I'd like a new kit for next year's catalogue: a little wheeled robot that looks like a ladybug, with wing cases, legs and antennae, and follows a torch. We sell to schools, and they want something a class can build in a double lesson (90 minutes) with small screwdrivers, without glue, soldering or programming. Hold a torch above and ahead of it and it should turn and drive to the light; take the torch away and it waits. Classrooms run from about 100 to 1,000 lux, so pupils must be able to set the sensitivity on the finished robot.

It lives on dry tables and hard floors. Built, it has to fit a storage tray bay of 230 x 220 x 100 mm, legs and antennae included, and weigh under 400 g with cells. It should do at least 0.3 m/s on fresh cells. Schools stock AA cells (LR6, up to 14.5 x 50.5 mm), so use those: 6 V, about 2 W while driving, 4 hours a set. EN 62115 applies, and I want a tool needed to reach the cells. Children will pick it up by the shell, or squeeze it across the wheels with 40 N, and they'll lean on whatever sticks out with 3 N. None of that should break it.

We expect 1,500 a year. The kit should cost us no more than €18, cells excluded, to sell at €45. You know the shop: we're laser cutters, there's €2,000 for tooling and no more, and I can spare about 15 minutes of handwork per kit.

# The design

## What the classroom asks of it

The load cases come straight from the brief. At the 400 g limit the robot weighs 3.9 N. I allow a tenth of that as drag from castor and tyres, 0.39 N. A child's grip puts 40 N across the wheels, and a finger puts 3 N on an antenna. Four AA cells in series give the 6 V.

The money shapes the rest. €2,000 doesn't buy moulds for a shell of several panels, and 15 minutes doesn't cover building gearboxes. So the shop cuts flat sheet, and everything that turns or holds cells is bought.

Below, x runs forward, y to the left and z up from the floor.

## Choices that set the layout

| Question | Taken | Also weighed | Why it loses |
|---|---|---|---|
| Steering | two driven wheels and a ball castor | one driven axle, steered front wheel | needs a steering actuator as well |
| Brain | a comparator per sensor, crossed to the other side's motor | microcontroller | must be loaded and checked in every kit |
| Wheels | 42 mm | 65 mm | the base lies over the wheels, so it and the shell rise by 23 mm, to about 109 mm; the bay is 100 |
| Motors | cans towards the tail | cans forward | the cans reach z = 31, and the battery holder's underside is at 25.5: they clash by 5.6 mm |
| Cells | under the belly | on the base, inside the shell | the holder is 68 mm long and would cut through the ribs; changing cells would mean taking the shell off |
| Frame | 3 mm MDF | 3 mm acrylic | dearer and heavier for the same slots |
| Shell | 1.5 mm foam | moulded panels | the tooling budget |

With one sensor lit, only the opposite wheel runs, and the robot swings towards the light about the wheel that stands still. With both lit it runs straight.

## Getting 0.3 m/s out of a cheap gear motor

A 1:48 gear motor turns at 200 rpm on 6 V. On a 42 mm wheel that is π x 0.042 x 200 / 60 = 0.44 m/s unloaded. The drag asks 0.39 / 2 x 0.021 = 0.004 N m of each wheel; the motor peaks at 0.078 N m, so the speed drops by about 5%, to 0.42 m/s. The shafts run in the gearbox's own plain bearings, which is enough for a toy of this weight.

The wheels stand 81 mm apart, and the castor is 91 mm ahead of the axle. I estimate the centre of mass 28 mm ahead of the axle, so 1 - 28/91 = 69% of the weight presses on the driven wheels. A hard start may still lift the nose. The heels of the motor cheeks hang 3 mm above the floor and catch the tail at about 5 degrees.

## A drive box that survives a squeeze

Both gearboxes screw to upright MDF cheeks. Four M3 screws meet in two 20 mm brass standoffs behind the axle, and an MDF brace sits between the cheeks just ahead of it. Under 40 N at the axle the brace takes 40 x 20.5/26 = 32 N; at the tyres' front edge, the worst place, 40 x 41.5/26 = 64 N. Its shoulders bear on 20.4 x 3 = 61 mm², so the pressure is at most about 1 MPa, against roughly 10 MPa for MDF.

The box goes up into the base on tenons and is held by two screws.

## A skeleton that slots together

The base plate carries four cross ribs on tenons. A spine drops over them in half laps, and two screws from below pull it down and the ribs with it. Square nuts sit in T-slots in the sheet, 0.1 mm tight, so they stay put until the screw arrives. Mortises have 0.3 mm of play, which lets a child push the joints home by hand.

The head plate carries the antennae. Each arm is 7.8 mm wide at its narrowest, and the far end of the sensor board is about 50 mm from the arm's root. Even with that whole lever on the narrowest width, 3 N gives about 3 x 50 / (7.8 x 3²/6) = 13 MPa, against roughly 23 MPa for thin MDF.

## A curved shell without moulds

Every cover follows a cylinder, so it can be cut flat and warmed over a simple form, to an outer radius of 100 mm for the wings, 64 for the thorax band, 66 for the head band. The ribs have the same curves and keep the foam in shape.

Barbed tabs replace glue. A tab is 7 mm wide and 8.6 over its barbs; the foam's 7 mm slot stretches over it, and the barbs squeeze the sheet by 0.4 mm. The legs snap on in the same way.

| Pieces | Material | Process | What it asks of the shape |
|---|---|---|---|
| Base, head plate, ribs, rails, spine, cheeks, brace | MDF | laser | flat, one thickness, tenons and half laps |
| Wing covers, thorax and head bands | foam | laser, then formed warm | curved one way only |
| Legs | foam | laser | flat |
| Sensor and driver boards | FR4 | etched and soldered before packing | plugs for every lead |
| Gear motors, wheels, castor, battery holder, fasteners | various | bought | standard faces |

## Seeing the torch

Each antenna ends in a small board with a photoresistor and a trimmer. The two photoresistors are about 115 mm apart, so a narrow beam lights one before the other. They face up, which suits a torch held above.

The comparators, which like the driver board's other small parts aren't modelled, switch at half the supply, when photoresistor and trimmer have equal resistance. With 75k at 10 lux against a 20k trimmer, I estimate a threshold from 60 to 5,000 lux. The trimmers are in the open, so pupils set them with the shell on.

## Leads that can't go badly wrong

Sensor leads loop in under the head band and run back beside the spine, through ways 7 mm wide and 6 high in the ribs. Motor and battery leads rise through holes in the base that pass their plugs. The motors' leads are soldered on before packing, and a cable tie on each motor relieves its solder tags.

Sensors, motors and battery have plugs of 1.5, 2 and 2.5 mm pitch. The battery's plug is 6.5 mm wide and the motor socket's opening 4.9, so the cells can't bypass the board's protection. A resettable fuse guards the supply, one more guards each motor, and a MOSFET blocks a whole set put in the wrong way round. It can't stop a single reversed cell, which the other three would charge until it might leak or burst. So the holder, perhaps dearer than a plain one, has two upright ribs beside each plus contact, 6 mm apart and 0.5 mm prouder than it. A cell's button, 5.1 mm wide and 1.2 high, reaches the contact between them; the flat end of a reversed cell rests on the ribs, and no current flows.

## Building it, and getting back in

1. Screw the holder under the base; stand up the ribs, drop on the spine and screw it down.
2. Press on the rear legs; fit head plate and castor with the same two screws; fit the boards.
3. Build the drive box with its wheels, push it into the base and screw it from above.
4. Plug in the leads and drop in the rails.
5. Press on the other legs, then head band, thorax band and wing covers, in the order they overlap.
6. Put in the cells, screw the lid, switch on and set the trimmers.

The wheels must go on before the box goes in, because the rear legs' tabs stand beside them.

## Verdict against the brief

| Target | Result |
|---|---|
| 230 x 220 x 100 mm | met: 204 x 198 x 86.5 |
| Under 400 g | met on estimate: 325 g |
| 0.3 m/s | met on paper: 0.44 unloaded, about 0.42 under the drag |
| AA cells up to 14.5 x 50.5 mm, 6 V | met: four in series, in open cradles of 14.5 mm, just the largest cell's size, 14.9 apart, and bays 55.2 long |
| About 2 W, 4 hours | 6 x 0.35 = 2.1 W; 4 hours take 1.4 Ah; life to be tested |
| Sensitivity set on the finished robot | trimmers reached with the shell on; range to be tested |
| Follows a torch, waits at 100 to 1,000 lux | to be tested |
| 40 N across the wheels | brace holds; gearboxes to be tested |
| 3 N on what sticks out | antenna arms hold; foam legs, and the sensor boards on their single screws, to be tested |
| Lifted by the shell | to be tested; it hangs on the barbs |
| Tool to reach the cells | met: screwed lid |
| EN 62115 | to be tested |
| No glue, soldering or programming for pupils | met |
| 90 minutes to build | to be tested |
| €18 a kit, €2,000 tooling, 15 minutes | not costed, so none is shown; before release the bought parts (the ribbed holder above all), boards and forms have to be priced, and the forming and soldering timed |

The weak spots are still open. Changing a wheel means taking the drive box out; whether that suits schools has yet to be asked. Swapping the two sensor plugs, or the two motor plugs, harms nothing but makes the robot steer the wrong way, so plugs and sockets need left and right marks, which aren't in the model yet. The motors' straps show about 4 mm past the wing covers, seen from above; the covers must grow by that much at the tail. A beam along the table hardly reaches sensors that face up.

design.py (build123d, millimetres) builds the pieces and their assembly, and ends with product, the parts list, where each made piece names the folder of its shop programs. Its other words: bodies: what moves as one, the first standing still; joins: how the copies of a body hold; joints: a tree, each at 0 in the pose drawn; holds_by: the pair that keeps a setting, or hand, or load; rolls: how it runs on the floor; cables: drawn only; order: each copy with the way it comes from, and how far; show: about six seconds of the product at work; along: threaded on before the wire is fixed; yearly: how many are made in a year; spec: the ratings, loads, sizes and flows of such a product; turn: leaves its place by turning; drives: what moves each axis. Part 1 of 2:

FILE: design.py
"""Light-following ladybug kit: a slotted MDF frame under a foam shell, on two gear motors."""

import math
from typing import NamedTuple

from build123d import *

# x points forward, y to the robot's left.

# Sheets and fits
SHEET = 3  # MDF
FOAM = 1.5  # EVA
PLAY = 0.3  # of a tenon in its mortise
M3_HOLE = 3.2
LEAD_IN = 0.8  # of tenons and half laps

# Base plate
BASE_Z = 44  # its underside
DECK = BASE_Z + SHEET
BASE_HALF = 41.5
NECK_HALF = 30  # at the head rib
BASE_TAIL, BASE_NOSE = -64, 83
LEAD_HOLE = (8, 6, 1.5)  # length, width and corner; a two-way plug passes it
MOTOR_LEAD, BATTERY_LEAD = (-48, 28), (-22, -25)

# Frame joints: tenons locate the ribs and cheeks; the spine, which holds the ribs down, and the cheeks are drawn to the base by square nuts in T-slots
TENON_W, TENON_L = 5, SHEET - PLAY  # no tenon stands proud
NUT_W, NUT_H = 5.5, 1.8  # DIN 562 M3
NUT_GRIP = 0.1  # the nut is pushed into its pocket, and stays there until its screw comes
NUT_SEAT, T_SLOT = 5, 9.5  # from the base: the nut's face, and the slot's end
FRAME_SCREW_X, NOSE_SCREW_X = -21.5, 72  # spine and cheeks; the spine's front end

# Ribs, spine and rails
REAR_RIB_X, WING_RIB_X, THORAX_RIB_X, HEAD_RIB_X = -13.5, 21, 40, 62
RIB_TENONS = {REAR_RIB_X: 30, WING_RIB_X: 35, THORAX_RIB_X: 35, HEAD_RIB_X: 22}  # their y
WAY_Y, WAY_W, WAY_H = 8.5, 7, 6  # cable ways through the ribs
SPINE_FROM, SPINE_TO = FRAME_SCREW_X - 6.5, NOSE_SCREW_X + 7
SPINE_BACK, SPINE_STEP_X = [(SPINE_FROM, 66), (-19, 75)], (33, 53)  # its top behind the thorax band, and from where to where it carries that band
RAIL_Y = 15.5
RAIL_FROM, RAIL_TO, RAIL_H, RAIL_END_H = -52, 30, 10, 4
LAP = 5  # half lap of rail and rib
TAB_W, TAB_HEAD, BARB = 7, 2.6, 0.8  # the foam's slots have no play, and stretch over the barbs
PINCH = 0.4  # the barbs squeeze the foam onto its seat
WING_TAB_Y, REAR_TAB_Y, SIDE_TAB_Y, THORAX_TAB_Y = 28, 50, 53, 38
HEAD_TAB_Y, SPINE_TAB_X = 26, 69.5  # the head band's three tabs
RIB_PAST_TAB = 4.5  # the arch runs on past its last tab
BASE_EDGE = [(BASE_NOSE, 0), (BASE_NOSE - 2, 18, -80), (HEAD_RIB_X + 3, NECK_HALF, -20), (HEAD_RIB_X - 4, NECK_HALF), (THORAX_RIB_X + 3, BASE_HALF, -22),
             (-38, BASE_HALF), (-59, 27, -23), (BASE_TAIL, 0, -75)]


class Roll(NamedTuple):
    """The cylinder that a cover's outer face follows. It crosses the centre plane at (x, z), rises forward by pitch degrees, and has its axis at y."""

    x: float
    z: float
    radius: float
    pitch: float
    y: float = 0

    @property
    def plane(self):
        return Plane((self.x, 0, self.z), x_dir=(cos(self.pitch), 0, sin(self.pitch)), z_dir=(-sin(self.pitch), 0, cos(self.pitch)))

    @property
    def drop(self):
        return math.sqrt(self.radius**2 - self.y**2)

    def height(self, x, y, depth=FOAM):
        rise = math.sqrt((self.radius - depth) ** 2 - (y - self.y) ** 2) - self.drop
        return self.z + (x - self.x) * tan(self.pitch) + rise / cos(self.pitch)

    def normal(self, y):
        across = (y - self.y) / (self.radius - FOAM / 2)
        return self.plane.y_dir * across + self.plane.z_dir * math.sqrt(1 - across**2)


# Shell
WING = Roll(x=WING_RIB_X, z=84, radius=100, pitch=6, y=-14)
THORAX = Roll(x=THORAX_RIB_X, z=77, radius=64, pitch=-12)
HEAD_BAND = Roll(x=HEAD_RIB_X, z=66.5, radius=66, pitch=-15)
SEAM = 0.25  # half the gap between the wing covers
WING_FRONT = [(23.5, SEAM), (22.5, 22), (18.5, 41), (12, 58)]
WING_SIDE = [WING_FRONT[-1], (-8, 59.8), (-35, 58.8), (-57, 56), (-72, 48), (-82, 35), (-87.5, 18), (-92, SEAM)]
THORAX_FRONT = [(39, 0), (37.5, 15), (33, 29.5), (26, 41.5), (18, 48), (10, 50.5)]
THORAX_BACK = [(-5, 0), (-5, 24), (-3, 41), (2.5, 47.5), THORAX_FRONT[-1]]
HEAD_BAND_FRONT = [(31, 0), (29.5, 9), (24, 21.5), (19, 30.5), (13.5, 39.5), (9, 42.5)]
HEAD_BAND_BACK = [(-6, 0), (-6, 18), (-4, 31), (3, 39.5), HEAD_BAND_FRONT[-1]]

# Legs: (along the body, outward) from the slot; a third number is the radius of the arc that ends there
FRONT_SEAT, MIDDLE_SEAT, REAR_SEAT = (42, 45.5, 25), (54, 46.7, 12), (53, 45, 38)  # y, z and droop of the leg's slot
LEG_PAD = 6.5  # inward from the slot
SEAT_OUT, SEAT_DEPTH, SEAT_TIP = 5.5, 5, 2  # the rib's bracket under a leg, and its tip over a rear leg
FRONT_LEG = [(-5, -LEG_PAD), (4.5, -LEG_PAD), (4.5, 1), (3.5, 7, -15), (11.5, 25.5, 24), (9, 26.5), (16, 32, -15), (14, 33), (19.5, 49.5), (17, 50.5, -1.4),
             (11, 37), (9.5, 39.5), (6.5, 32, -20), (5, 34.5), (3, 25.5, -25), (1.5, 27), (-2.5, 6.5, -90), (-4, 7), (-5, 2, -8)]
MIDDLE_LEG = [(-6, -LEG_PAD), (5, -LEG_PAD), (5, -2), (-1.5, 12, -16), (-2.5, 10.5), (-9.5, 14.5, -12), (-10, 22.5, -20), (-12, 20.5), (-12, 26), (-13.5, 25),
              (-13, 33), (-14.5, 31.5), (-16.5, 45, -60), (-19, 44.5, -1.3), (-17, 30.5, 60), (-18.5, 31.5), (-16, 24.5), (-18, 25.5), (-15.5, 19), (-17, 20.5),
              (-13.5, 11.5, -18), (-6.5, 6, -25), (-6, -1)]
REAR_LEG = [(-4.5, -LEG_PAD), (5.5, -LEG_PAD), (5.5, 5), (-4, 29.5, -90), (-5, 26), (-8, 34.5, -20), (-9.5, 31), (-12.5, 39.5, -20), (-13.5, 35.5), (-41.5, 44, 200),
            (-42.5, 41.5, -1.4), (-15.5, 30.5), (-18, 28.5), (-10.5, 26.5), (-13, 24.5), (-7, 21.5), (-10, 20), (-3, 10.5, 11), (-5.5, 12.5), (-4.5, 5)]

# Head plate and sensors
HEAD_Z = BASE_Z - SHEET
SENSOR_AT, SENSOR_TURN = (116, 48), 38  # the screw; degrees off the centre line
HEAD_EDGE = [(111, 0), (106, 11.5, -15), (100.5, 16, -30), (98.5, 27, 60), (111, 39.5), (119.5, 44), (112.5, 52, -5.4), (105, 44.5), (93.5, 35, -45),
             (90.5, 24.5, -18), (86, 23.5, 2.6), (78.5, 29, 40), (73.5, 26, -3.5), (73.5, 22), (71, 19.5, 2.5), (69.5, 19.5), (66.5, 16.5, -3), (66.5, 0)]
HEAD_NOTCH = 7  # round the head of the spine's screw
PCB = 1.6
SENSOR_FROM, SENSOR_TO, SENSOR_W, PCB_CORNER = -8, 18, 13, 1.5
SENSOR_SOCKET, TRIMMER_X, LDR_X = (-5.9, -1.2), 8.3, 15.7
SENSOR_LIFT, DRIVER_LIFT = 3, 3  # spacers
SENSOR_Z = BASE_Z + SENSOR_LIFT
TRIMMER_W, TRIMMER_H, TRIMMER_PINS, ROTOR_D, ROTOR_SUNK = 9.5, 4.8, 2.54, 6, 1.5  # type 3386P
TRIMMER_SET, TRIMMER_TURN = -30, 280  # degrees
LDR_D, LDR_FLAT, LDR_PINS = 5.1, 4.3, 3.4
SENSOR_LOOPS = [  # how the red, white and black leads lie, left and right
    [[(108, 44.5, 58.5), (94, 48.5, 57), (80, 45, 53), (76.5, 36, 50), (82.5, 24, 49.5), (87, 12, 50)],
     [(107, 46.5, 58.5), (94, 50, 57), (79, 46.5, 53), (75, 37, 50), (81, 25, 51), (86.5, 11, 51.5)],
     [(106, 49, 58.5), (89, 56, 55), (74, 50.5, 50.5), (70.5, 39, 46.5), (78, 27, 50), (84.5, 11, 53)]],
    [[(105, -45, 58), (94, -42, 56.5), (81, -41, 53), (78, -33, 50), (85, -23.5, 50), (88, -13, 50)],
     [(105.5, -44.5, 59.5), (94, -44, 57.5), (79.5, -42.5, 53), (76, -33.5, 49.5), (83.5, -22.5, 51.5), (86.5, -12, 51.5)],
     [(105.5, -44.5, 61), (91, -47.5, 58), (77.5, -45.5, 53), (73.5, -36, 48.5), (80.5, -23, 50), (84.5, -12, 53)]],
]


class Connector(NamedTuple):
    """A top-entry header with its pins along y; its housing's middle lies offset along x."""

    ways: int
    pitch: float
    width: float
    depth: float
    height: float
    plugged: float
    offset: float
    hole: float
    wire: float

    @property
    def pins(self):
        return [(0, (k - (self.ways - 1) / 2) * self.pitch) for k in range(self.ways)]


SIGNAL = Connector(ways=3, pitch=1.5, width=6, depth=3.5, height=4.5, plugged=5.6, offset=0.45, hole=0.73, wire=1)  # JST ZH, 28 AWG
POWER = Connector(ways=2, pitch=2, width=5.9, depth=4.5, height=6, plugged=8, offset=0.55, hole=0.75, wire=1.2)  # JST PH, 26 AWG
SUPPLY = Connector(ways=2, pitch=2.5, width=7.5, depth=3.8, height=6, plugged=8.1, offset=0.3, hole=1, wire=1.2)  # JST EH, 26 AWG, so that the battery's plug fits no other socket

# Driver board
DRIVER_X, DRIVER_L, DRIVER_W, DRIVER_SCREW_Y = -44, 30, 47, 20
DRIVER_Z = DECK + DRIVER_LIFT
SIGNAL_SOCKET, MOTOR_SOCKET, BATTERY_SOCKET = (10, 5), (-11.5, 14), (10, -14)

# Push-on wheels for the TT shaft
WHEEL_D, WHEEL_W, TREAD, WHEEL_WALL = 42, 10, 3, 1.5
HUB_D, HUB_OUT, HUB_DEPTH = 9, 2.7, 8  # the boss stands out toward the gearbox
HUB_BORE, HUB_FLATS = 5.3, 3.6  # 0.1 tight on the shaft
AXLE_X, AXLE_Z = -14, WHEEL_D / 2  # the motors point to the tail, and the cells lie ahead of the axle

# TT gear motors, on two cheeks that a brace and two standoffs join into a box
TT_L, TT_W, TT_T = 70, 22.5, 18.8
TT_FRONT, TT_BACK = 11.3, -26.3  # the gearbox, from the shaft
TT_SHAFT, TT_FLAT, TT_OUT = 5.4, 3.7, 9
TT_HX, TT_HY, TT_PEG, TT_LUG, TT_HOOK = 20.5, 17.5, 11, 14.3, 16
TT_END = TT_LUG + 2.7 - TT_L  # the strap's outside
TT_CAN, TT_CAN_FLATS, TT_STRAP_W, TT_STRAP_T = 20.2, 15.1, TT_W + 1.8, 5.4
TT_TAG_X, TT_TAG_Z = TT_END + 5, 8.2
TIE_X, TIE_W, TIE_T, TIE_HEAD = TT_TAG_X + 4, 2.5, 1, (4.7, 5, 3.6)  # cable tie 2.5 x 100
STANDOFF_L, STANDOFF_FLATS = 20, 5.5
CHEEK_Y = (STANDOFF_L + SHEET) / 2
MOTOR_Y = CHEEK_Y + SHEET / 2  # the face that is screwed on
CHEEK_FROM, CHEEK_TO, CHEEK_FOOT, CHEEK_CORNER = -50, -3, 7, 4
CHEEK_TENONS = [(-40, 10), (-8, 6)]  # x and width
SKID_GAP, SKID_L = 3, 14  # the cheeks' heels catch the tail if the nose lifts
BRACE_X, BRACE_TENON = -8.5, 14  # the tenons lie level with the axle
PEG_HOLE = 4.5

# Ball castor
CASTOR_X, CASTOR_SCREW_Y, CASTOR_LIFT = 77, 14, 15
CASTOR_BALL, CASTOR_CUP, CASTOR_EAR = 15, 20, 2
CASTOR_Z = HEAD_Z - CASTOR_LIFT

# Closed battery holder for four AA cells (IEC LR6), with a screwed lid and the switch in its rear end
CELL_D, CELL_L, CELL_PITCH, CELL_Z = 14.3, 50.3, 14.9, 9.4
HOLDER_X, HOLDER_L, HOLDER_W, HOLDER_H, HOLDER_WALL = 32, 68, 64, 18.5, 1.6
BAY, CONTACT, BUTTON, CRADLE_X = 55.2, 0.4, 0.6, 18
POLE_RIB, POLE_GAP = (BUTTON + 0.5, 2, CELL_Z + 4), 6  # two ribs beside each plus contact let a cell's button in, and keep the flat end of a reversed cell off
CONTACT_TAB = (0.8, 4, 3)  # keys each plate into its wall
BAY_X = (HOLDER_L - BAY) / 2 - HOLDER_WALL
LID_SEAM, LID_RAKE, LID_PLAY = 8, 3, 0.1  # the lid takes the side walls with it from that depth, and bares the cells' flanks
LID_SCREW_AT, LID_EAR, LID_TONGUE = (-28, 13), 8, (4.6, 5, 1.2)
HOLDER_LEADS = (-25, -4)  # y and z where they leave
SWITCH_AT, SWITCH_KNOB, SWITCH_FOOT, SWITCH_TRAVEL = (-28, -3), (3.4, 4.8, 3.4), (6, 11, 1), 3

SIDES = (1, -1)
UP = (Align.CENTER, Align.CENTER, Align.MIN)
DOWN = (Align.CENTER, Align.CENTER, Align.MAX)


def cos(degrees):
    return math.cos(math.radians(degrees))


def sin(degrees):
    return math.sin(math.radians(degrees))


def tan(degrees):
    return math.tan(math.radians(degrees))


# Sketches that several pieces share


def outline(points):
    """A closed outline; a point with a third number is reached by an arc of that radius, which bulges left if it is positive."""
    with BuildSketch() as sketch:
        with BuildLine():
            for start, end in zip(points, points[1:] + points[:1]):
                if len(end) == 3:
                    RadiusArc(start[:2], end[:2], end[2])
                else:
                    Line(start[:2], end)
        make_face()
    return sketch.sketch


def both_sides(points):
    """The whole of an outline whose half, from centre line to centre line, is given."""
    back = [(a[0], -a[1], *b[2:]) for a, b in zip(points[-2::-1], points[:0:-1])]
    return [back[-1], *points[1:], *back[:-1]]


def tab(lean=0):
    """A barbed tab that stands on the x axis and passes foam which leans across it."""
    neck = FOAM / cos(lean) + SHEET * tan(lean) - PINCH
    with BuildSketch() as sketch:
        with BuildLine():
            Polyline((0, -2), (TAB_W / 2, -2), (TAB_W / 2, neck), (TAB_W / 2 + BARB, neck), (TAB_W / 2 - BARB, neck + TAB_HEAD), (0, neck + TAB_HEAD))
            mirror(about=Plane.YZ)
        make_face()
        fillet(sketch.vertices().group_by(Axis.Y)[-1].filter_by(lambda v: abs(v.X) > 1), 1.5)
    return sketch.sketch


def tenon(width=TENON_W):
    """Points to +y from a shoulder on the x axis."""
    with BuildSketch() as sketch:
        with Locations((0, -FOAM)):
            Rectangle(width, FOAM + TENON_L, align=(Align.CENTER, Align.MIN))
        chamfer(sketch.vertices().group_by(Axis.Y)[-1], LEAD_IN)
    return sketch.sketch


def half_lap(depth):
    """Runs to +y from its mouth on the x axis."""
    half, mouth = (SHEET + PLAY) / 2, (SHEET + PLAY) / 2 + LEAD_IN
    return outline(both_sides([(depth, 0), (depth, half), (LEAD_IN, half), (0, mouth), (-1, mouth), (-1, 0)])).rotate(Axis.Z, 90)


def t_slot():
    """Runs to +y from an edge on the x axis, and takes an M3 screw with its square nut (DIN 562)."""
    with BuildSketch() as sketch:
        Rectangle(M3_HOLE, T_SLOT, align=(Align.CENTER, Align.MIN))
        with Locations((0, NUT_SEAT)):
            Rectangle(NUT_W - NUT_GRIP, NUT_H + PLAY, align=(Align.CENTER, Align.MIN))
    return sketch.sketch


def pair(at):
    return [(at[0], side * at[1]) for side in SIDES]


# Frame


def make_base_plate():
    with BuildPart() as base:
        with BuildSketch():
            add(outline(both_sides(BASE_EDGE)))
            for at in RIB_TENONS.items():
                with Locations(*pair(at)):
                    Rectangle(SHEET + PLAY, TENON_W + PLAY, mode=Mode.SUBTRACT)
            for x, width in CHEEK_TENONS:
                with Locations(*pair((x, CHEEK_Y))):
                    Rectangle(width + PLAY, SHEET + PLAY, mode=Mode.SUBTRACT)
            with Locations((FRAME_SCREW_X, 0), (NOSE_SCREW_X, 0), *pair((FRAME_SCREW_X, CHEEK_Y))):
                Circle(M3_HOLE / 2, mode=Mode.SUBTRACT)
            with Locations(*pair((CASTOR_X, CASTOR_SCREW_Y)), *pair((DRIVER_X, DRIVER_SCREW_Y)), *pair((HOLDER_X, CELL_PITCH))):
                Circle(M3_HOLE / 2, mode=Mode.SUBTRACT)
            with Locations(*pair(MOTOR_LEAD), BATTERY_LEAD):
                RectangleRounded(*LEAD_HOLE, mode=Mode.SUBTRACT)
        extrude(amount=SHEET)
    return base.part


def make_head_plate():
    with BuildPart() as plate:
        with BuildSketch():
            add(outline(both_sides(HEAD_EDGE)))
            with Locations(*pair(SENSOR_AT), *pair((CASTOR_X, CASTOR_SCREW_Y))):
                Circle(M3_HOLE / 2, mode=Mode.SUBTRACT)
            SlotCenterPoint((HEAD_EDGE[-1][0], 0), (NOSE_SCREW_X, 0), HEAD_NOTCH, mode=Mode.SUBTRACT)
        extrude(amount=SHEET)
    return plate.part


def rib_top(roll, x, y):
    """Where a rib at x meets its cover."""
    return min(roll.height(x + side * SHEET / 2, y) for side in SIDES) - 0.03


def spine_lap(roll, x):
    """The spine and the rib at x are each slotted through half of that rib's height."""
    return (rib_top(roll, x, 0) - DECK) / 2


def rib(roll, x, end, flank, tabs, seat=None, lapped=False):
    """A cross rib, lying flat, with the robot's y as its x and the height as its y. Its top follows roll out to end; flank leads from there to the base."""
    with BuildPart() as part:
        with BuildSketch():
            with BuildLine():
                crown = ThreePointArc(*[(y, rib_top(roll, x, y)) for y in (0, end / 2, end)])
                Polyline(crown @ 1, *flank, (0, DECK), crown @ 0)
            make_face()
            for y in tabs:
                normal = roll.normal(y)
                with Locations(Pos(y, rib_top(roll, x, y)) * Rot(Z=-math.degrees(math.atan2(normal.Y, normal.Z)))):
                    add(tab(math.degrees(math.asin(abs(normal.X)))))
            if seat:
                with Locations(Pos(seat[:2]) * Rot(Z=-seat[2])):
                    add(tab())
            with Locations(Pos(RIB_TENONS[x], DECK) * Rot(Z=180)):
                add(tenon())
            with Locations((WAY_Y, DECK)):
                SlotOverall(2 * WAY_H, WAY_W, rotation=90, mode=Mode.SUBTRACT)
            if lapped:
                with Locations((RAIL_Y, lap_floor(x))):
                    Rectangle(SHEET + PLAY, 2 * LAP, align=(Align.CENTER, Align.MIN), mode=Mode.SUBTRACT)
            mirror(about=Plane.YZ)
            with Locations(Pos(0, rib_top(roll, x, 0)) * Rot(Z=180)):
                add(half_lap(spine_lap(roll, x)), mode=Mode.SUBTRACT)
        extrude(amount=SHEET)
    return part.part


def lap_floor(x):
    return rib_top(WING, x, RAIL_Y) - LAP


def seat_ends(seat):
    y, z, droop = seat
    return [(y + s * cos(droop), z - s * sin(droop)) for s in (-LEG_PAD - 0.5, SEAT_OUT)]


def leg_bracket(seat, base_half):
    """Where the arch ends, and the flank of a rib that carries a leg; it hooks over the base's edge, and passes the battery holder."""
    inner, outer = seat_ends(seat)
    low, edge, holder = outer[1] - SEAT_DEPTH, base_half + PLAY, HOLDER_W / 2 + PLAY
    under = [(edge + 3, low)] if edge > holder else [(holder + 3, low), (holder, BASE_Z + PLAY)]
    return inner[0] - 1, [inner, outer, (outer[0] - SEAT_DEPTH * tan(seat[2]), low), *under, (edge, BASE_Z + PLAY), (edge, DECK)]


def make_rear_rib():
    """The rear legs are pressed from below onto tabs under its sloping ends."""
    y, z, droop = REAR_SEAT
    inner, outer = seat_ends(REAR_SEAT)
    flank = [(outer[0] + SEAT_TIP * sin(droop), outer[1] + SEAT_TIP * cos(droop)), outer, inner, (inner[0] - (inner[1] - DECK) * tan(droop), DECK)]
    return rib(WING, REAR_RIB_X, REAR_TAB_Y + RIB_PAST_TAB, flank, (WING_TAB_Y, REAR_TAB_Y), seat=(y, z, droop + 180), lapped=True)


def make_wing_rib():
    end = SIDE_TAB_Y + RIB_PAST_TAB
    return rib(WING, WING_RIB_X, end, [(end - 3, DECK + 3), (BASE_HALF, DECK)], (WING_TAB_Y, SIDE_TAB_Y), lapped=True)


def make_thorax_rib():
    return rib(THORAX, THORAX_RIB_X, *leg_bracket(MIDDLE_SEAT, BASE_HALF), (THORAX_TAB_Y,), seat=MIDDLE_SEAT)


def make_head_rib():
    return rib(HEAD_BAND, HEAD_RIB_X, *leg_bracket(FRONT_SEAT, NECK_HALF), (HEAD_TAB_Y,), seat=FRONT_SEAT)


def make_spine():
    """Lies flat, with the height as its y. It holds the four ribs upright and down, and both bands lie along it, so that they can't swing."""

    def top(roll, x):
        return x, roll.height(x, SHEET / 2) - 0.03

    with BuildPart() as spine:
        with BuildSketch():
            add(outline([(SPINE_FROM, DECK), (SPINE_TO, DECK), top(HEAD_BAND, SPINE_TO), top(HEAD_BAND, SPINE_STEP_X[1]),
                         *[top(THORAX, x) for x in SPINE_STEP_X[::-1]], *SPINE_BACK[::-1]]))
            with Locations(Pos(top(HEAD_BAND, SPINE_TAB_X)) * Rot(Z=HEAD_BAND.pitch)):
                add(tab())
            for roll, x in ((WING, REAR_RIB_X), (WING, WING_RIB_X), (THORAX, THORAX_RIB_X), (HEAD_BAND, HEAD_RIB_X)):
                with Locations((x, DECK)):
                    add(half_lap(spine_lap(roll, x)), mode=Mode.SUBTRACT)
            with Locations((FRAME_SCREW_X, DECK), (NOSE_SCREW_X, DECK)):
                add(t_slot(), mode=Mode.SUBTRACT)
        extrude(amount=SHEET)
    return spine.part


def make_rail():
    """Lies flat, with the height as its y."""

    def top(x, below=0):
        return x, WING.height(x, RAIL_Y + SHEET / 2) - 0.03 - below

    with BuildPart() as rail:
        with BuildSketch():
            add(outline([top(RAIL_FROM), top(RAIL_FROM, RAIL_END_H), (*top(REAR_RIB_X - 5, RAIL_H), 90), top(RAIL_TO - 3, RAIL_H), top(RAIL_TO, RAIL_H - 3), top(RAIL_TO)]))
            for x in (REAR_RIB_X, WING_RIB_X):
                with Locations(Pos(top(x)) * Rot(Z=WING.pitch)):
                    add(tab(math.degrees(math.asin(WING.normal(RAIL_Y).Y))))
                with Locations((x, lap_floor(x))):
                    Rectangle(SHEET + PLAY, RAIL_H, align=(Align.CENTER, Align.MAX), mode=Mode.SUBTRACT)
        extrude(amount=SHEET)
    return rail.part


def make_motor_cheek():
    """Lies flat, with the height as its y."""
    heel = CHEEK_FROM + SKID_L
    with BuildPart() as cheek:
        with BuildSketch() as sketch:
            Polygon((CHEEK_FROM, BASE_Z), (CHEEK_FROM, SKID_GAP), (heel - SKID_L / 2, SKID_GAP), (heel, CHEEK_FOOT), (CHEEK_TO, CHEEK_FOOT), (CHEEK_TO, BASE_Z), align=None)
            fillet(sketch.vertices().filter_by(lambda v: v.Y < AXLE_Z), CHEEK_CORNER)
            for x, width in CHEEK_TENONS:
                with Locations((x, BASE_Z)):
                    add(tenon(width))
            with Locations(Pos(FRAME_SCREW_X, BASE_Z) * Rot(Z=180)):
                add(t_slot(), mode=Mode.SUBTRACT)
            with Locations(*[(AXLE_X - TT_HX, AXLE_Z + side * TT_HY / 2) for side in SIDES]):
                Circle(M3_HOLE / 2, mode=Mode.SUBTRACT)
            with Locations((AXLE_X - TT_PEG, AXLE_Z)):
                Circle(PEG_HOLE / 2, mode=Mode.SUBTRACT)
            with Locations((BRACE_X, AXLE_Z)):
                Rectangle(SHEET + PLAY, BRACE_TENON + PLAY, mode=Mode.SUBTRACT)
        extrude(amount=SHEET)
    return cheek.part


def make_cheek_brace():
    """Lies flat, like a rib. The motors' screws clamp it between the cheeks, where it takes a grip across the wheels and keeps the box square."""
    foot = CHEEK_FOOT + 2
    with BuildPart() as brace:
        with BuildSketch():
            with Locations((0, foot)):
                Rectangle(STANDOFF_L, BASE_Z - PLAY - foot, align=(Align.CENTER, Align.MIN))
            with Locations(*[Pos(side * STANDOFF_L / 2, AXLE_Z) * Rot(Z=-90 * side) for side in SIDES]):
                add(tenon(BRACE_TENON))
        extrude(amount=SHEET)
    return brace.part


# Shell and legs


def slot_at(roll, x, y):
    """The middle of the slot over the rib's tab that stands at y."""
    normal = roll.normal(y)
    return x, y + (roll.height(x, y, FOAM / 2) - rib_top(roll, x, y)) * normal.Y * normal.Z / (normal.Y**2 + normal.Z**2)


def cover(roll, edges, cross_tabs, long_tabs=()):
    """A foam sheet, cut flat and warmed over a form to roll, where its slots over the tabs at (x, y) keep it. edges are the curves of its outline, seen square to the roll's axis.
    The outline is cut by a loft that spreads from that axis, so the edges are square to the sheet."""
    axis = Plane(roll.plane.from_local_coords((0, roll.y, -roll.drop)), x_dir=roll.plane.x_dir, z_dir=roll.plane.z_dir)
    near, far = 0.5 * roll.radius, 1.1 * roll.radius
    with BuildSketch() as shadow:
        with BuildLine():
            for edge in edges:
                Spline(*[(x, far * math.tan(math.asin((y - roll.y) / roll.radius))) for x, y in edge])
        make_face()
    sections = [axis.offset(height) * scale(shadow.sketch, (1, height / far, 1), about=(0, 0, 0)) for height in (near, far)]
    with BuildPart() as sheet:
        with BuildSketch(Plane(axis.origin, x_dir=(0, 1, 0), z_dir=axis.x_dir)):
            Circle(roll.radius)
            Circle(roll.radius - FOAM, mode=Mode.SUBTRACT)
        extrude(amount=100, both=True)
        loft(sections, ruled=True, mode=Mode.INTERSECT)
        for tabs, across in ((cross_tabs, Vector(1, 0, 0)), (long_tabs, Vector(0, 1, 0))):
            for x, y in tabs:
                normal = roll.normal(y)
                lean = math.degrees(math.asin(abs(normal.dot(across))))
                with BuildSketch(Plane((x, y, roll.height(x, y, FOAM / 2)), x_dir=across - normal * normal.dot(across), z_dir=normal)):
                    Rectangle(SHEET / cos(lean) + FOAM * tan(lean), TAB_W)
                extrude(amount=2 * FOAM, both=True, mode=Mode.SUBTRACT)
    return sheet.part


def make_left_wing_cover():
    cross = [(REAR_RIB_X, WING_TAB_Y), (WING_RIB_X, WING_TAB_Y), (REAR_RIB_X, REAR_TAB_Y), (WING_RIB_X, SIDE_TAB_Y)]
    lengthwise = [(x - FOAM * tan(WING.pitch), RAIL_Y) for x in (REAR_RIB_X, WING_RIB_X)]
    return cover(WING, [WING_FRONT, WING_SIDE, [WING_SIDE[-1], WING_FRONT[0]]], [slot_at(WING, *at) for at in cross], lengthwise)


def make_right_wing_cover():
    return mirror(make_left_wing_cover(), about=Plane.XZ)


def band(roll, front, back, tab_y, long_tabs=()):
    """A cover that spans the body; front and back are the left halves of its edges, from the centre line out."""
    edges = [[*[(x, -y) for x, y in half[:0:-1]], *half] for half in (front, back)]
    return cover(roll, edges, [slot_at(roll, roll.x, side * tab_y) for side in SIDES], long_tabs)


def make_thorax_band():
    return band(THORAX, THORAX_FRONT, THORAX_BACK, THORAX_TAB_Y)


def make_head_band():
    return band(HEAD_BAND, HEAD_BAND_FRONT, HEAD_BAND_BACK, HEAD_TAB_Y, [(SPINE_TAB_X - FOAM / 2 * sin(HEAD_BAND.pitch), 0)])


def flat_leg(points):
    with BuildPart() as leg:
        with BuildSketch():
            add(outline(points))
            Rectangle(SHEET, TAB_W, mode=Mode.SUBTRACT)
        extrude(amount=FOAM)
    return leg.part


def make_front_leg():
    return flat_leg(FRONT_LEG)


def make_middle_leg():
    return flat_leg(MIDDLE_LEG)


def make_rear_leg():
    return flat_leg(REAR_LEG)


# Bought wheel: the boss's face lies on z = 0, and the shaft comes from below


def make_wheel_hub():
    rim = WHEEL_D / 2 - TREAD
    with BuildPart() as hub:
        with Locations((0, 0, HUB_OUT)):
            Cylinder(rim, WHEEL_W, align=UP)
            Cylinder(rim - WHEEL_WALL, WHEEL_W - WHEEL_WALL, align=UP, mode=Mode.SUBTRACT)
            with PolarLocations(rim / 2, 5):
                Box(rim - WHEEL_WALL, WHEEL_WALL, WHEEL_W, align=UP)  # spokes behind the closed face
        Cylinder(HUB_D / 2, HUB_OUT + WHEEL_W, align=UP)
        with BuildSketch():
            Circle(HUB_BORE / 2)
            Rectangle(HUB_FLATS, HUB_D, mode=Mode.INTERSECT)
        extrude(amount=HUB_DEPTH, mode=Mode.SUBTRACT)
        chamfer(hub.faces().sort_by(Axis.Z)[0].inner_wires()[0].edges(), 0.4)
    return hub.part


def make_tyre():
    with BuildPart() as tyre:
        with Locations((0, 0, HUB_OUT)):
            Cylinder(WHEEL_D / 2, WHEEL_W, align=UP)
            fillet(tyre.edges().filter_by(GeomType.CIRCLE), 2)
            Cylinder(WHEEL_D / 2 - TREAD, WHEEL_W, align=UP, mode=Mode.SUBTRACT)
    return tyre.part


# Circuit boards and what stands on them


def make_sensor_board():
    """The screw is its origin, and it looks along +x."""
    with BuildPart() as board:
        with BuildSketch():
            with Locations(((SENSOR_FROM + SENSOR_TO) / 2, 0)):
                RectangleRounded(SENSOR_TO - SENSOR_FROM, SENSOR_W, PCB_CORNER)
            Circle(M3_HOLE / 2, mode=Mode.SUBTRACT)
            with Locations(SENSOR_SOCKET):
                with Locations(*SIGNAL.pins):
                    Circle(SIGNAL.hole / 2, mode=Mode.SUBTRACT)
            with Locations((TRIMMER_X, TRIMMER_PINS), (TRIMMER_X, -TRIMMER_PINS), (TRIMMER_X + TRIMMER_PINS, 0), (LDR_X, LDR_PINS / 2), (LDR_X, -LDR_PINS / 2)):
                Circle(0.4, mode=Mode.SUBTRACT)
        extrude(amount=PCB)
    return board.part


def make_driver_board():
    with BuildPart() as board:
        with BuildSketch():
            RectangleRounded(DRIVER_L, DRIVER_W, PCB_CORNER)
            with Locations((0, DRIVER_SCREW_Y), (0, -DRIVER_SCREW_Y)):
                Circle(M3_HOLE / 2, mode=Mode.SUBTRACT)
            for kind, places in ((SIGNAL, pair(SIGNAL_SOCKET)), (POWER, pair(MOTOR_SOCKET)), (SUPPLY, [BATTERY_SOCKET])):
                with Locations(*places):
                    with Locations(*kind.pins):
                        Circle(kind.hole / 2, mode=Mode.SUBTRACT)
        extrude(amount=PCB)
    return board.part


def make_socket(kind):
    with BuildPart() as socket:
        with Locations((kind.offset, 0)):
            Box(kind.depth, kind.width, kind.height, align=UP)
            with Locations((0, 0, 1.5)):
                Box(kind.depth - 1, kind.width - 1, kind.height, align=UP, mode=Mode.SUBTRACT)
            with Locations((-kind.depth / 2, 0, 2.5)):
                Box(2, kind.width - 3.6, kind.height, align=UP, mode=Mode.SUBTRACT)  # keyway
        with Locations(*kind.pins):
            Cylinder(0.3, PCB + 1.4, align=DOWN)
    return socket.part


def make_plug(kind):
    with BuildPart() as plug:
        with Locations((kind.offset, 0, 1.5)):
            Box(kind.depth - 0.96, kind.width - 0.96, kind.plugged - 1.5, align=UP)
            chamfer(plug.edges().group_by(Axis.Z)[0], 0.3)
        with Locations((kind.offset, 0, kind.plugged)):
            Box(kind.depth, kind.width, 1, align=DOWN)  # rim for the fingernail
            with Locations((0.4 - kind.depth / 2, 0, 0)):
                Box(0.8, kind.width - 3.8, kind.plugged - 3, align=DOWN)  # key
    return plug.part


def make_trimmer_body():
    with BuildPart() as body:
        Box(TRIMMER_W, TRIMMER_W, TRIMMER_H - 0.3, align=UP)
        fillet(body.edges().filter_by(Axis.Z), 0.5)
        with Locations((0, 0, TRIMMER_H)):
            Cylinder(ROTOR_D / 2 + 0.05, ROTOR_SUNK, align=DOWN, mode=Mode.SUBTRACT)
        with Locations((0, TRIMMER_PINS), (0, -TRIMMER_PINS), (TRIMMER_PINS, 0)):
            Cylinder(0.3, PCB + 1.2, align=DOWN)
    return body.part


def make_trimmer_rotor():
    with BuildPart() as rotor:
        with Locations((0, 0, TRIMMER_H)):
            Cylinder(ROTOR_D / 2, ROTOR_SUNK, align=DOWN)
            chamfer(rotor.edges().group_by(Axis.Z)[-1], 0.2)
            Box(4.4, 0.8, 0.9, align=DOWN, mode=Mode.SUBTRACT)
    return rotor.part


def make_photoresistor():
    with BuildPart() as cell:
        with BuildSketch():
            Circle(LDR_D / 2)
            Rectangle(LDR_FLAT, LDR_D, mode=Mode.INTERSECT)
        extrude(amount=2.2)
        fillet(cell.edges().group_by(Axis.Z)[-1], 0.4)
        with Locations((0, LDR_PINS / 2), (0, -LDR_PINS / 2)):
            Cylinder(0.3, PCB + 1.2, align=DOWN)
    return cell.part


# TT gear motor: the face that is screwed on lies on z = 0, the shaft is the z axis, the motor lies at -x


def make_gearbox():
    length, middle = TT_FRONT - TT_BACK, (TT_FRONT + TT_BACK) / 2
    with BuildPart() as box:
        with Locations((middle, 0)):
            Box(length, TT_W, TT_T, align=UP)
        fillet(box.edges().filter_by(Axis.Z).group_by(Axis.X)[-1], 5)
        fillet(box.edges().filter_by(Axis.Z).group_by(Axis.X)[0], 1.5)
        chamfer(box.faces().sort_by(Axis.Z)[-1].edges() + box.faces().sort_by(Axis.Z)[0].edges(), 0.5)
        with BuildSketch(Plane.XY.offset(TT_T / 2 + 2)):
            with Locations((middle, 0)):
                Rectangle(50, 50)
                RectangleRounded(length - 0.6, TT_W - 0.6, 4.7, mode=Mode.SUBTRACT)
        extrude(amount=0.3, mode=Mode.SUBTRACT)  # parting line of the two halves
        with Locations((TT_LUG - 3, 0, TT_T / 2)):
            Box(6, 5.4, 3)  # front lug
        with Locations((TT_LUG, 0, TT_T / 2)):
            Cylinder(2.7, 3)
            Cylinder(1.5, 4, mode=Mode.SUBTRACT)
        with Locations((0, 0, TT_T)):
            Cylinder(4.5, 0.8)  # ring round the shaft
        with Locations((-TT_PEG, 0)):
            Cylinder(2, 2, align=DOWN)  # locating peg
        with Locations(*[(-TT_HOOK, side * (TT_W / 2 - 0.1), TT_T / 2) for side in SIDES]):
            Box(2, 1.8, 3)  # hooks for the strap
        with Locations(*pair((-TT_HX, TT_HY / 2))):
            Cylinder(1.5, 3 * TT_T, mode=Mode.SUBTRACT)
        Cylinder(TT_SHAFT / 2 + 0.1, 3 * TT_T, mode=Mode.SUBTRACT)
    return box.part


def make_motor():
    """About its own axis, which lies half the gearbox's thickness up."""
    with BuildPart() as motor:
        with BuildSketch(Plane.YZ.offset(TT_BACK)):
            Circle(TT_CAN / 2)
            Rectangle(2 * TT_CAN, TT_CAN_FLATS, mode=Mode.INTERSECT)
        extrude(amount=TT_END + 3 - TT_BACK)
        with BuildSketch(Plane.YZ.offset(TT_END + 3)):
            Circle(5)  # rear bearing
        extrude(amount=-1)
        with Locations(*[(TT_TAG_X, 0, side * TT_TAG_Z) for side in SIDES]):
            Box(0.4, 2.2, 2)  # solder tags
    return motor.part


def make_motor_strap():
    with BuildPart() as strap:
        with Locations(((TT_END - 14) / 2, 0, TT_T / 2)):
            Box(-14 - TT_END, TT_STRAP_W, TT_STRAP_T)
        with Locations((TT_END + 31, 0, TT_T / 2)):
            Box(60, TT_W + 0.2, 6, mode=Mode.SUBTRACT)
        with Locations((-TT_HOOK, 0, TT_T / 2)):
            Box(2.4, TT_W + 4, 3.4, mode=Mode.SUBTRACT)  # windows that catch the hooks
    return strap.part


def make_motor_shaft():
    with BuildPart() as shaft:
        with BuildSketch():
            Circle(TT_SHAFT / 2)
            Rectangle(TT_FLAT, TT_SHAFT, mode=Mode.INTERSECT)
        extrude(amount=TT_T + TT_OUT)
        with Locations((0, 0, TT_T / 2)):
            Cylinder(TT_SHAFT / 2, TT_T - 1)  # round in its bearings
        with Locations((0, 0, 0), (0, 0, TT_T + TT_OUT)):
            Cylinder(0.9, 14, mode=Mode.SUBTRACT)  # cored ends
    return shaft.part


def make_cable_tie():
    """Drawn tight about the x axis, round the motor, its strap and a lead on each flat."""
    flat = TT_CAN_FLATS / 2
    quarter = [(TT_STRAP_W / 2, TT_STRAP_T / 2), (math.sqrt((TT_CAN / 2) ** 2 - flat**2), flat), (0, flat + POWER.wire)]
    half = [*[(x, -y) for x, y in quarter[::-1]], *quarter]
    with BuildPart() as tie:
        with BuildSketch(Plane.YZ):
            bundle = Polygon(*half, *[(-x, -y) for x, y in half[1:-1]], align=None, mode=Mode.PRIVATE)
            offset(bundle, TIE_T)
            add(bundle, mode=Mode.SUBTRACT)
        extrude(amount=TIE_W / 2, both=True)
        with Locations((0, 0, -flat - POWER.wire)):
            Box(*TIE_HEAD, align=DOWN)
    return tie.part


# Castor and battery holder, each with the face that is screwed on at z = 0


def make_castor_cup():
    with BuildPart() as cup:
        with BuildSketch():
            SlotCenterToCenter(2 * CASTOR_SCREW_Y, 8, rotation=90)
            Circle(CASTOR_CUP / 2)
            with Locations(*pair((0, CASTOR_SCREW_Y))):
                Circle(M3_HOLE / 2, mode=Mode.SUBTRACT)
        extrude(amount=-CASTOR_EAR)
        Cylinder(CASTOR_CUP / 2, CASTOR_Z - CASTOR_BALL / 3, align=DOWN)
        chamfer(cup.edges().group_by(Axis.Z)[0], 1.5)
        with Locations((0, 0, CASTOR_BALL / 2 - CASTOR_Z)):
            Sphere(CASTOR_BALL / 2 + 0.1, mode=Mode.SUBTRACT)
    return cup.part


def make_castor_ball():
    with BuildPart() as ball:
        Sphere(CASTOR_BALL / 2)
    return ball.part


CELL_BAYS = [((k - 1.5) * CELL_PITCH, (-1) ** k) for k in range(4)]  # y, and where its plus points
LID_Z = HOLDER_WALL - HOLDER_H  # its inner face
BAY_FROM, BAY_TO = BAY_X - BAY / 2, BAY_X + BAY / 2
CONTACT_PLATES = [(x, y, -CELL_Z) for y, _ in CELL_BAYS for x in (BAY_FROM + CONTACT / 2, BAY_TO - CONTACT / 2)]
CONTACT_TABS = [(x, y, -CELL_Z) for y, _ in CELL_BAYS for x in (BAY_FROM - CONTACT_TAB[0] / 2, BAY_TO + CONTACT_TAB[0] / 2)]


def lid_outline(play=0):
    """The lid over the cells, and the ear for its screw."""
    with BuildSketch() as sketch:
        with Locations((BAY_X - 2 * play, 0)):
            Rectangle(BAY - 6 * play, HOLDER_W)
        SlotCenterPoint((BAY_FROM, LID_SCREW_AT[1]), LID_SCREW_AT, LID_EAR - 2 * play)
    return sketch.sketch


def lid_skirt(play=0):
    """Seen from the side; its rear end is raked, so that the lid can swing open on its tongues."""
    return outline([(BAY_FROM + play, LID_Z), (BAY_TO - 5 * play, LID_Z), (BAY_TO - 5 * play, -LID_SEAM), (BAY_FROM + LID_RAKE + play, -LID_SEAM)])


def make_holder_tray():
    with BuildPart() as tray:
        Box(HOLDER_L, HOLDER_W, HOLDER_H, align=DOWN)
        fillet(tray.edges().filter_by(Axis.Z), 1.5)
        with Locations((BAY_X, 0, -HOLDER_WALL)):
            Box(BAY, 4 * CELL_PITCH, HOLDER_H, align=DOWN, mode=Mode.SUBTRACT)
        with BuildSketch(Plane.XZ):
            add(lid_skirt())
        extrude(amount=HOLDER_W, both=True, mode=Mode.SUBTRACT)
        with BuildSketch(Plane.XY.offset(LID_Z)):
            add(lid_outline())
        extrude(amount=-HOLDER_WALL, mode=Mode.SUBTRACT)
        for side in SIDES:  # cradles
            with BuildSketch(Plane.YZ.offset(BAY_X + side * CRADLE_X)):
                Rectangle(HOLDER_W, LID_SEAM, align=(Align.CENTER, Align.MAX))
                with Locations(*[(y, -CELL_Z) for y, _ in CELL_BAYS]):
                    Circle(CELL_D / 2 + 0.1, mode=Mode.SUBTRACT)
            extrude(amount=1, both=True)
        with Locations(*[(BAY_X + way * (BAY / 2 - CONTACT - POLE_RIB[0] / 2), y + side * (POLE_GAP + POLE_RIB[1]) / 2, 0) for y, way in CELL_BAYS for side in SIDES]):
            Box(*POLE_RIB, align=DOWN)  # upright, so that the buttons slide in between them
        with Locations(*pair((0, CELL_PITCH))):
            Cylinder(M3_HOLE / 2, HOLDER_WALL, align=DOWN, mode=Mode.SUBTRACT)  # the screws' heads lie between the cells
        with Locations(*[(*at, LID_Z) for at in pair((BAY_TO, CELL_PITCH))]):
            Box(2 * HOLDER_WALL, LID_TONGUE[1] + PLAY, LID_TONGUE[2] + 2 * PLAY, align=UP, mode=Mode.SUBTRACT)  # windows for the lid's tongues
        with Locations((*LID_SCREW_AT, LID_Z)):
            Cylinder(LID_SCREW[0] / 2, LID_SCREW[1], align=UP, mode=Mode.SUBTRACT)
        with Locations((*SWITCH_AT, -HOLDER_H)):
            Box(SWITCH_KNOB[0] + 0.2, SWITCH_KNOB[1] + SWITCH_TRAVEL + 0.1, SWITCH_KNOB[2] + 0.1, mode=Mode.SUBTRACT)
        with Locations((*SWITCH_AT, LID_Z)):
            Box(SWITCH_FOOT[0] + 0.2, SWITCH_FOOT[1] + SWITCH_TRAVEL + 0.1, SWITCH_FOOT[2] + 0.1, align=UP, mode=Mode.SUBTRACT)
        with Locations(*CONTACT_TABS):
            Box(*CONTACT_TAB, mode=Mode.SUBTRACT)  # blind, so that no live metal shows outside
        with Locations((-HOLDER_L / 2, *HOLDER_LEADS)):
            Box(2 * HOLDER_WALL, 3, 1.5, mode=Mode.SUBTRACT)  # the leads' way out
    return tray.part


def make_holder_lid():
    with BuildPart() as lid:
        with BuildSketch(Plane.XY.offset(LID_Z)):
            add(lid_outline(LID_PLAY))
            with Locations(LID_SCREW_AT):
                Circle(LID_SCREW[0] / 2 + 0.1, mode=Mode.SUBTRACT)
        extrude(amount=-HOLDER_WALL)
        with BuildSketch(*[Plane.XZ.offset(side * (HOLDER_W - HOLDER_WALL) / 2) for side in SIDES]):
            add(lid_skirt(LID_PLAY))
        extrude(amount=HOLDER_WALL / 2, both=True)
        with Locations(*[(*at, LID_Z) for at in pair((BAY_TO - 1, CELL_PITCH))]):
            Box(*LID_TONGUE, align=UP)
    return lid.part


def make_holder_contacts():
    reach = BAY - 2 * CONTACT - BUTTON - CELL_L + 0.3  # a spring presses on its cell
    with BuildPart() as spring:  # a conical coil
        Cone(4.5, 2.8, reach, align=UP)
        Cone(3.8, 2.1, reach, align=UP, mode=Mode.SUBTRACT)
    with BuildPart() as contacts:
        with Locations(*CONTACT_PLATES):
            Box(CONTACT, 11, 10)
        with Locations(*CONTACT_TABS):
            Box(*CONTACT_TAB)
        with Locations(*[(x, y, -CELL_Z) for x, y in (*pair((BAY_TO - CONTACT / 2, CELL_PITCH)), (BAY_FROM + CONTACT / 2, 0))]):
            Box(CONTACT, CELL_PITCH, 4)  # links that put the cells in series
        with Locations(*[Location((BAY_X + way * (BAY / 2 - CONTACT - BUTTON / 2), y, -CELL_Z), (0, 90, 0)) for y, way in CELL_BAYS]):
            Cylinder(2.3, BUTTON)
        with Locations(*[Location((BAY_X - way * (BAY / 2 - CONTACT), y, -CELL_Z), (0, 90 * way, 0)) for y, way in CELL_BAYS]):
            add(spring.part)
    return contacts.part


def make_cell():
    with BuildPart() as cell:
        Cylinder(CELL_D / 2, CELL_L - 1.2, align=UP)
        fillet(cell.edges().filter_by(GeomType.CIRCLE), 0.4)
        Cylinder(2.55, CELL_L, align=UP)
    return cell.part


def make_switch_lever():
    with BuildPart() as lever:
        with Locations((SWITCH_AT[0], SWITCH_AT[1] - SWITCH_TRAVEL / 2, -HOLDER_H)):  # on
            Box(*SWITCH_KNOB)
            with Locations((0, 0, HOLDER_WALL)):
                Box(*SWITCH_FOOT, align=UP)  # slides behind the wall
        chamfer(lever.edges().group_by(Axis.Z)[0], 0.4)
    return lever.part


# Standard parts

PAN_HEADS = {2: (4, 1.6), 3: (5.6, 2.4)}  # ISO 7045: diameter, height
WASHER = (5.7, 0.4)  # DIN 6904 wave washer, captive on its screw and pressed flat
SHORT_SCREW, LONG_SCREW = 12, 30
LID_SCREW = (2, 6)


def make_screw(d, length, washer=None):
    head, height = PAN_HEADS[d]
    lift = washer[1] if washer else 0
    with BuildPart() as screw:
        with Locations((0, 0, lift)):
            Cylinder(head / 2, height, align=UP)
            fillet(screw.edges().group_by(Axis.Z)[-1], 0.55 * height)
            Cylinder(d / 2, length, align=DOWN)
            chamfer(screw.edges().group_by(Axis.Z)[0], 0.12 * d)
        if washer:
            Cylinder(washer[0] / 2, lift, align=UP)
        with Locations((0, 0, lift + height)):
            for turn in (0, 90):
                Box(0.55 * head, 0.12 * head, 0.6 * height, rotation=(0, 0, turn), align=DOWN, mode=Mode.SUBTRACT)
    return screw.part


def make_square_nut():
    with BuildPart() as nut:
        Box(NUT_W, NUT_W, NUT_H, align=UP)
        Cylinder(1.5, NUT_H, align=UP, mode=Mode.SUBTRACT)
    return nut.part


def make_standoff():
    with BuildPart() as standoff:
        with BuildSketch():
            RegularPolygon(STANDOFF_FLATS / 2, 6, major_radius=False, rotation=30)
            Circle(1.5, mode=Mode.SUBTRACT)
        extrude(amount=STANDOFF_L)
    return standoff.part


def make_spacer(outside, bore, length):
    with BuildPart() as spacer:
        Cylinder(outside / 2, length, align=UP)
        Cylinder(bore / 2, length, align=UP, mode=Mode.SUBTRACT)
    return spacer.part


# Places; the left one comes first

FLIP = Rot(X=180)
MOTORS = [Location(Plane((AXLE_X, side * MOTOR_Y, AXLE_Z), x_dir=(1, 0, 0), z_dir=(0, side, 0))) for side in SIDES]
WHEELS = [motor * Pos(Z=TT_T + TT_OUT - HUB_DEPTH) for motor in MOTORS]
SENSORS = [Pos(SENSOR_AT[0], side * SENSOR_AT[1], SENSOR_Z) * Rot(Z=side * SENSOR_TURN) for side in SIDES]
TRIMMERS = [sensor * Pos(TRIMMER_X, 0, PCB) for sensor in SENSORS]
DRIVER = Pos(DRIVER_X, 0, DRIVER_Z)
HOLDER = Pos(HOLDER_X, 0, BASE_Z)
THREE_WAYS = [sensor * Pos(*SENSOR_SOCKET, PCB) for sensor in SENSORS] + [DRIVER * Pos(*at, PCB) for at in pair(SIGNAL_SOCKET)]
TWO_WAYS = [DRIVER * Pos(*at, PCB) for at in pair(MOTOR_SOCKET)]
INLET = DRIVER * Pos(*BATTERY_SOCKET, PCB)


def across(x):
    return Location(Plane.YZ.offset(x - SHEET / 2))


def along(y):
    return Location(Plane.XZ.offset(-y - SHEET / 2))


def leg_place(x, seat, side, under=False):
    """On its seat, or under it. The right leg is the left one turned over."""
    y, z, droop = seat
    return Pos(x, side * y, z) * Rot(X=-side * droop) * Pos(Z=-FOAM * under) * (Pos() if side > 0 else Pos(Z=FOAM) * FLIP)


def point(place, *at):
    return tuple(round(v, 2) for v in (place * Pos(*at)).position)


def pin(socket, kind, k):
    return point(socket, *kind.pins[k], kind.plugged)


def lead(colour, kind, points, leaves=(0, 0, 1), arrives=(0, 0, -1)):
    """A wire through points; between its ends it follows the arc through each point and its neighbours."""
    spots = [Vector(p) for p in points]
    between = [(b - a).normalized() * (c - b).length + (c - b).normalized() * (b - a).length for a, b, c in zip(spots, spots[1:], spots[2:])]
    ways = [Vector(leaves), *between, Vector(arrives)]
    for end, near in ((0, 1), (-1, -2)):  # a plain arc next to each terminal
        chord = (spots[near] - spots[end]).normalized()
        ways[near] = chord * 2 * chord.dot(ways[end]) - ways[end]
    return {"d": kind.wire, "finish": f"{colour} pvc", "through": [["frame", list(p), [round(v, 3) for v in way.normalized()]] for p, way in zip(points, ways)]}

def sensor_leads():
    """Supply, signal and ground loop out beside each antenna, turn in under the head band and run back beside the spine, through the ribs."""
    leads = []
    for n, side in enumerate(SIDES):
        for k, colour in enumerate(("red", "white", "black")):
            end = pin(THREE_WAYS[2 + n], SIGNAL, k)
            y, z = end[1] + side * (WAY_Y - SIGNAL_SOCKET[1]), DECK + 1.8 + 1.3 * k
            ribs = [(x, y, z) for x in (HEAD_RIB_X, THORAX_RIB_X, WING_RIB_X, REAR_RIB_X + 4, REAR_RIB_X - 1)]
            back = [(SPINE_TO, side * (3.5 + 1.5 * k), z + 1.2), *ribs, (FRAME_SCREW_X - 1, end[1] + side * 1.5, end[2] - 1.5), (end[0] + 5, end[1], end[2] + 4.5), end]
            leads.append(lead(colour, SIGNAL, [pin(THREE_WAYS[n], SIGNAL, k), *SENSOR_LOOPS[n][k], *back]))
    return leads


def motor_leads():
    """From the solder tags under the cable tie, up through the base and over to their plug.
    The motors face opposite ways, so red goes to the inner tag on the left and the outer on the right."""
    leads = []
    x, y = MOTOR_LEAD
    for n, side in enumerate(SIDES):
        for k, (way, colour) in enumerate([(0, "red"), (1, "black")][::side]):
            flat = TT_T / 2 + (2 * k - 1) * TT_TAG_Z
            tied = [point(MOTORS[n], along, -side * rise, flat) for along, rise in ((TT_TAG_X + 0.2, 0), (TIE_X + 2, 0), (TIE_X + 7, 5))]
            to_hole = [(x - 2, side * (y + 2), 36)] if k else [(x - 2.5, side * 15.3, 33.5), (x - 2.5, side * (y - 4), 37.5)]
            end = pin(TWO_WAYS[n], POWER, way)
            hole = (x - 2, side * (y + 1.6 * k - 0.8), BASE_Z + SHEET / 2)
            over = [(x - 3, side * (y + 1.6 * k - 2), 57 + k), (end[0] + 1.5, end[1] + side * (4 + k), end[2] + 4 + 1.6 * k), end]
            leads.append(lead(colour, POWER, [*tied, *to_hole, hole, *over], leaves=(1, 0, 0)))
    return leads


def supply_leads():
    """The holder's own pair, switched inside it, comes up through the base to its plug."""
    leads, (x, y) = [], BATTERY_LEAD
    for k, (side, colour) in enumerate(((-1, "red"), (1, "black"))):
        start, end = point(HOLDER, HOLDER_WALL - HOLDER_L / 2, HOLDER_LEADS[0] + 0.7 * side, HOLDER_LEADS[1]), pin(INLET, SUPPLY, k)
        rise = [(x + 7, *start[1:]), (x, y + 0.7 * side, BASE_Z + SHEET / 2), (x - 2, y + 3 + 0.8 * side, 57), (end[0] + 4.5, end[1] - 2, end[2] + 4)]
        leads.append(lead(colour, SUPPLY, [start, *rise, end], leaves=(-1, 0, 0)))
    return leads


def names(piece, *numbers):
    return [f"{piece}-{n}" for n in numbers]


def put(copies, way, travel=30):
    return {"put": [copies] if isinstance(copies, str) else copies, "from": list(way), "travel": travel}


ABOVE, BELOW = (0, 0, 1), (0, 0, -1)


def gear_motor(n):
    return [f"{part}-{n}" for part in ("Gearbox", "Motor", "Motor strap", "Motor shaft")]


def drive_steps():
    """Both gear motors, screwed through their cheeks into the standoffs, with the brace between. The wheels go on here, as the rear legs' tabs stand beside them in the frame."""
    left, right = (0, 1, 0), (0, -1, 0)
    return [{"put": ["Motor cheek-1"]}, put("Square nut-9", right), put(gear_motor(1), left), put(names("Standoff", 1, 2), right), put(names("Screw M3x30", 1, 2), left, 40),
            put("Cheek brace-1", right), put("Motor cheek-2", right), put("Square nut-10", right), put(gear_motor(2), right), put(names("Screw M3x30", 3, 4), right, 40),
            {"put": names("Cable tie", 1, 2), "in_place": "tied"}, put(["Wheel hub-1", "Tyre-1"], left), put(["Wheel hub-2", "Tyre-2"], right)]


def sensor_group(n):
    return {"group": f"sensor {n}", "steps": [{"put": [f"Sensor board-{n}"]}, put([f"Trimmer body-{n}", f"Trimmer rotor-{n}"], ABOVE), put([f"Photoresistor-{n}", f"Socket 3-way-{n}"], ABOVE)]}


def leg_steps(leg, seat, way=1):
    return [put(f"{leg}-{n}", (0, way * side * sin(seat[2]), way * cos(seat[2])), 8) for n, side in ((1, 1), (2, -1))]


def thread(male, d, pitch, start, end):
    return {"male": male, "d": d, "pitch": pitch, "from": [0, 0, start], "to": [0, 0, end]}


def sems(length, grams):
    return bought(f"pan head screw M3 x {length} with captive wave washer, cross recess, DIN 6900-2", "zinc steel", "zinc steel", grams, threads=[thread(True, 3, 0.5, 0, WASHER[1] - length)])


def made(folder, material, finish, **more):
    return {"folder": folder, "material": material, "finish": finish, **more}


def bought(name, material, finish, grams, **more):
    return {"bought": name, "material": material, "finish": finish, "grams": grams, **more}


WOOD, CRIMSON, BLACK = "#b8a084 MDF", "#d41c4a foam", "#22282b foam"
GEAR_MOTOR = "TT gear motor 1:48, 3-6 V, 200 rpm, shaft on one side"
CASTOR = "ball castor 15, two-screw flange, steel ball, 2 kg"
WHEEL = "push-on wheel 42 x 10 for TT gear motor, rubber tyre, bore 5.3 with two flats"
BATTERY_HOLDER = "battery holder with screwed lid and switch 4 x AA, 68 x 64 x 18.5, leads, 6 V, ribs against reversed cells"
TRIMMER = "trimmer potentiometer 3386P, 20k, 0.5 W"
DRIVER_SOCKETS = names("Socket 3-way", 3, 4) + names("Socket 2-way", 1, 2) + ["Supply socket-1"]

product = {
    "name": "Light-following ladybug robot kit",
    "yearly": 1500,
    "pieces": {
        "Base plate": made("base_plate", "MDF", WOOD),
        "Head plate": made("head_plate", "MDF", WOOD),
        "Rear rib": made("rear_rib", "MDF", WOOD),
        "Wing rib": made("wing_rib", "MDF", WOOD),
        "Thorax rib": made("thorax_rib", "MDF", WOOD),
        "Head rib": made("head_rib", "MDF", WOOD),
        "Rail": made("rail", "MDF", WOOD),
        "Spine": made("spine", "MDF", WOOD),
        "Motor cheek": made("motor_cheek", "MDF", WOOD),
        "Cheek brace": made("cheek_brace", "MDF", WOOD),
        "Left wing cover": made("left_wing_cover", "foam", CRIMSON),
        "Right wing cover": made("right_wing_cover", "foam", CRIMSON),
        "Thorax band": made("thorax_band", "foam", CRIMSON),
        "Head band": made("head_band", "foam", BLACK),
        "Front leg": made("front_leg", "foam", BLACK),
        "Middle leg": made("middle_leg", "foam", BLACK),
        "Rear leg": made("rear_leg", "foam", BLACK),
        "Sensor board": made("sensor_board", "FR4", "#b4183c plastic"),
        "Driver board": made("driver_board", "FR4", "#b4183c plastic"),
        "Gearbox": bought(GEAR_MOTOR, "abs", "yellow plastic", 11),
        "Motor": bought(GEAR_MOTOR, "zinc steel", "zinc steel", 17),
        "Motor strap": bought(GEAR_MOTOR, "pc", "clear", 0.4, flexible=True),
        "Motor shaft": bought(GEAR_MOTOR, "nylon", "white plastic", 0.8),
        "Cable tie": bought("cable tie 2.5 x 100, nylon, 80 N", "pa66", "natural white nylon", 0.3, flexible=True),
        "Wheel hub": bought(WHEEL, "abs", "yellow plastic", 4.7),
        "Tyre": bought(WHEEL, "rubber", "black rubber", 4),
        "Castor cup": bought(CASTOR, "pom", "white plastic", 5),
        "Castor ball": bought(CASTOR, "bearing steel", "chrome", 13.8),
        "Holder tray": bought(BATTERY_HOLDER, "abs", "black plastic", 25, threads=[{"male": False, "d": LID_SCREW[0], "pitch": 0.4, "from": [*LID_SCREW_AT, LID_Z], "to": [*LID_SCREW_AT, LID_Z + LID_SCREW[1]]}]),
        "Holder lid": bought(BATTERY_HOLDER, "abs", "black plastic", 7.4),
        "Lid screw": {"bought": "ISO7045 M2x6"},  # comes with the holder
        "Holder contacts": bought(BATTERY_HOLDER, "spring steel, nickel plated", "nickel", 3.5, flexible=True),
        "Cell": {"bought": "CELL AA", "grams": 23},
        "Switch lever": bought(BATTERY_HOLDER, "pom", "grey plastic", 0.1),
        "Trimmer body": bought(TRIMMER, "pbt", "#2a5cb8 plastic", 0.7),
        "Trimmer rotor": bought(TRIMMER, "pbt", "#3c7ad0 plastic", 0.1),
        "Photoresistor": bought("photoresistor GL5539, 5 mm, 75k at 10 lux", "ceramic", "#c8a090 plastic", 0.2),
        "Socket 3-way": bought("JST ZH header B3B-ZR, 1 A", "pa6", "#dcc0c0 plastic", 0.1),
        "Plug 3-way": bought("JST ZH plug ZHR-3 with crimp contacts, 1 A", "pa6", "#dcc0c0 plastic", 0.1),
        "Socket 2-way": bought("JST PH header B2B-PH-K, 2 A", "pa6", "white plastic", 0.15),
        "Plug 2-way": bought("JST PH plug PHR-2 with crimp contacts, 2 A", "pa6", "white plastic", 0.1),
        "Supply socket": bought("JST EH header B2B-EH-A, 3 A", "pa6", "white plastic", 0.15),
        "Supply plug": bought("JST EH plug EHR-2 with crimp contacts, 3 A", "pa6", "white plastic", 0.1),
        "Board spacer": bought("round spacer M3 x 3, bore 3.2, outside 6, nylon", "pa6", "natural white nylon", 0.07),
        "Castor spacer": bought("round spacer M3 x 15, bore 3.2, outside 6, nylon", "pa6", "natural white nylon", 0.35),
        "Standoff": bought("hexagon standoff M3 x 20, female-female, 5.5 across flats, brass", "brass", "brass", 3.3, threads=[thread(False, 3, 0.5, end, STANDOFF_L / 2) for end in (0, STANDOFF_L)]),
        "Screw M3x12": sems(SHORT_SCREW, 1),
        "Screw M3x30": sems(LONG_SCREW, 1.8),
        "Square nut": bought("square nut M3, thin, 5.5 x 5.5 x 1.8, DIN 562", "zinc steel", "zinc steel", 0.33, threads=[thread(False, 3, 0.5, 0, NUT_H)]),
    },
    "bodies": {
        "frame": ["Base plate-1"],
        **{f"{hand} wheel": [f"{part}-{n}" for part in ("Motor shaft", "Wheel hub", "Tyre")] for n, hand in ((1, "left"), (2, "right"))},
        "castor ball": ["Castor ball-1"],
        "left trimmer": ["Trimmer rotor-1"],
        "right trimmer": ["Trimmer rotor-2"],
        "switch lever": ["Switch lever-1"],
    },
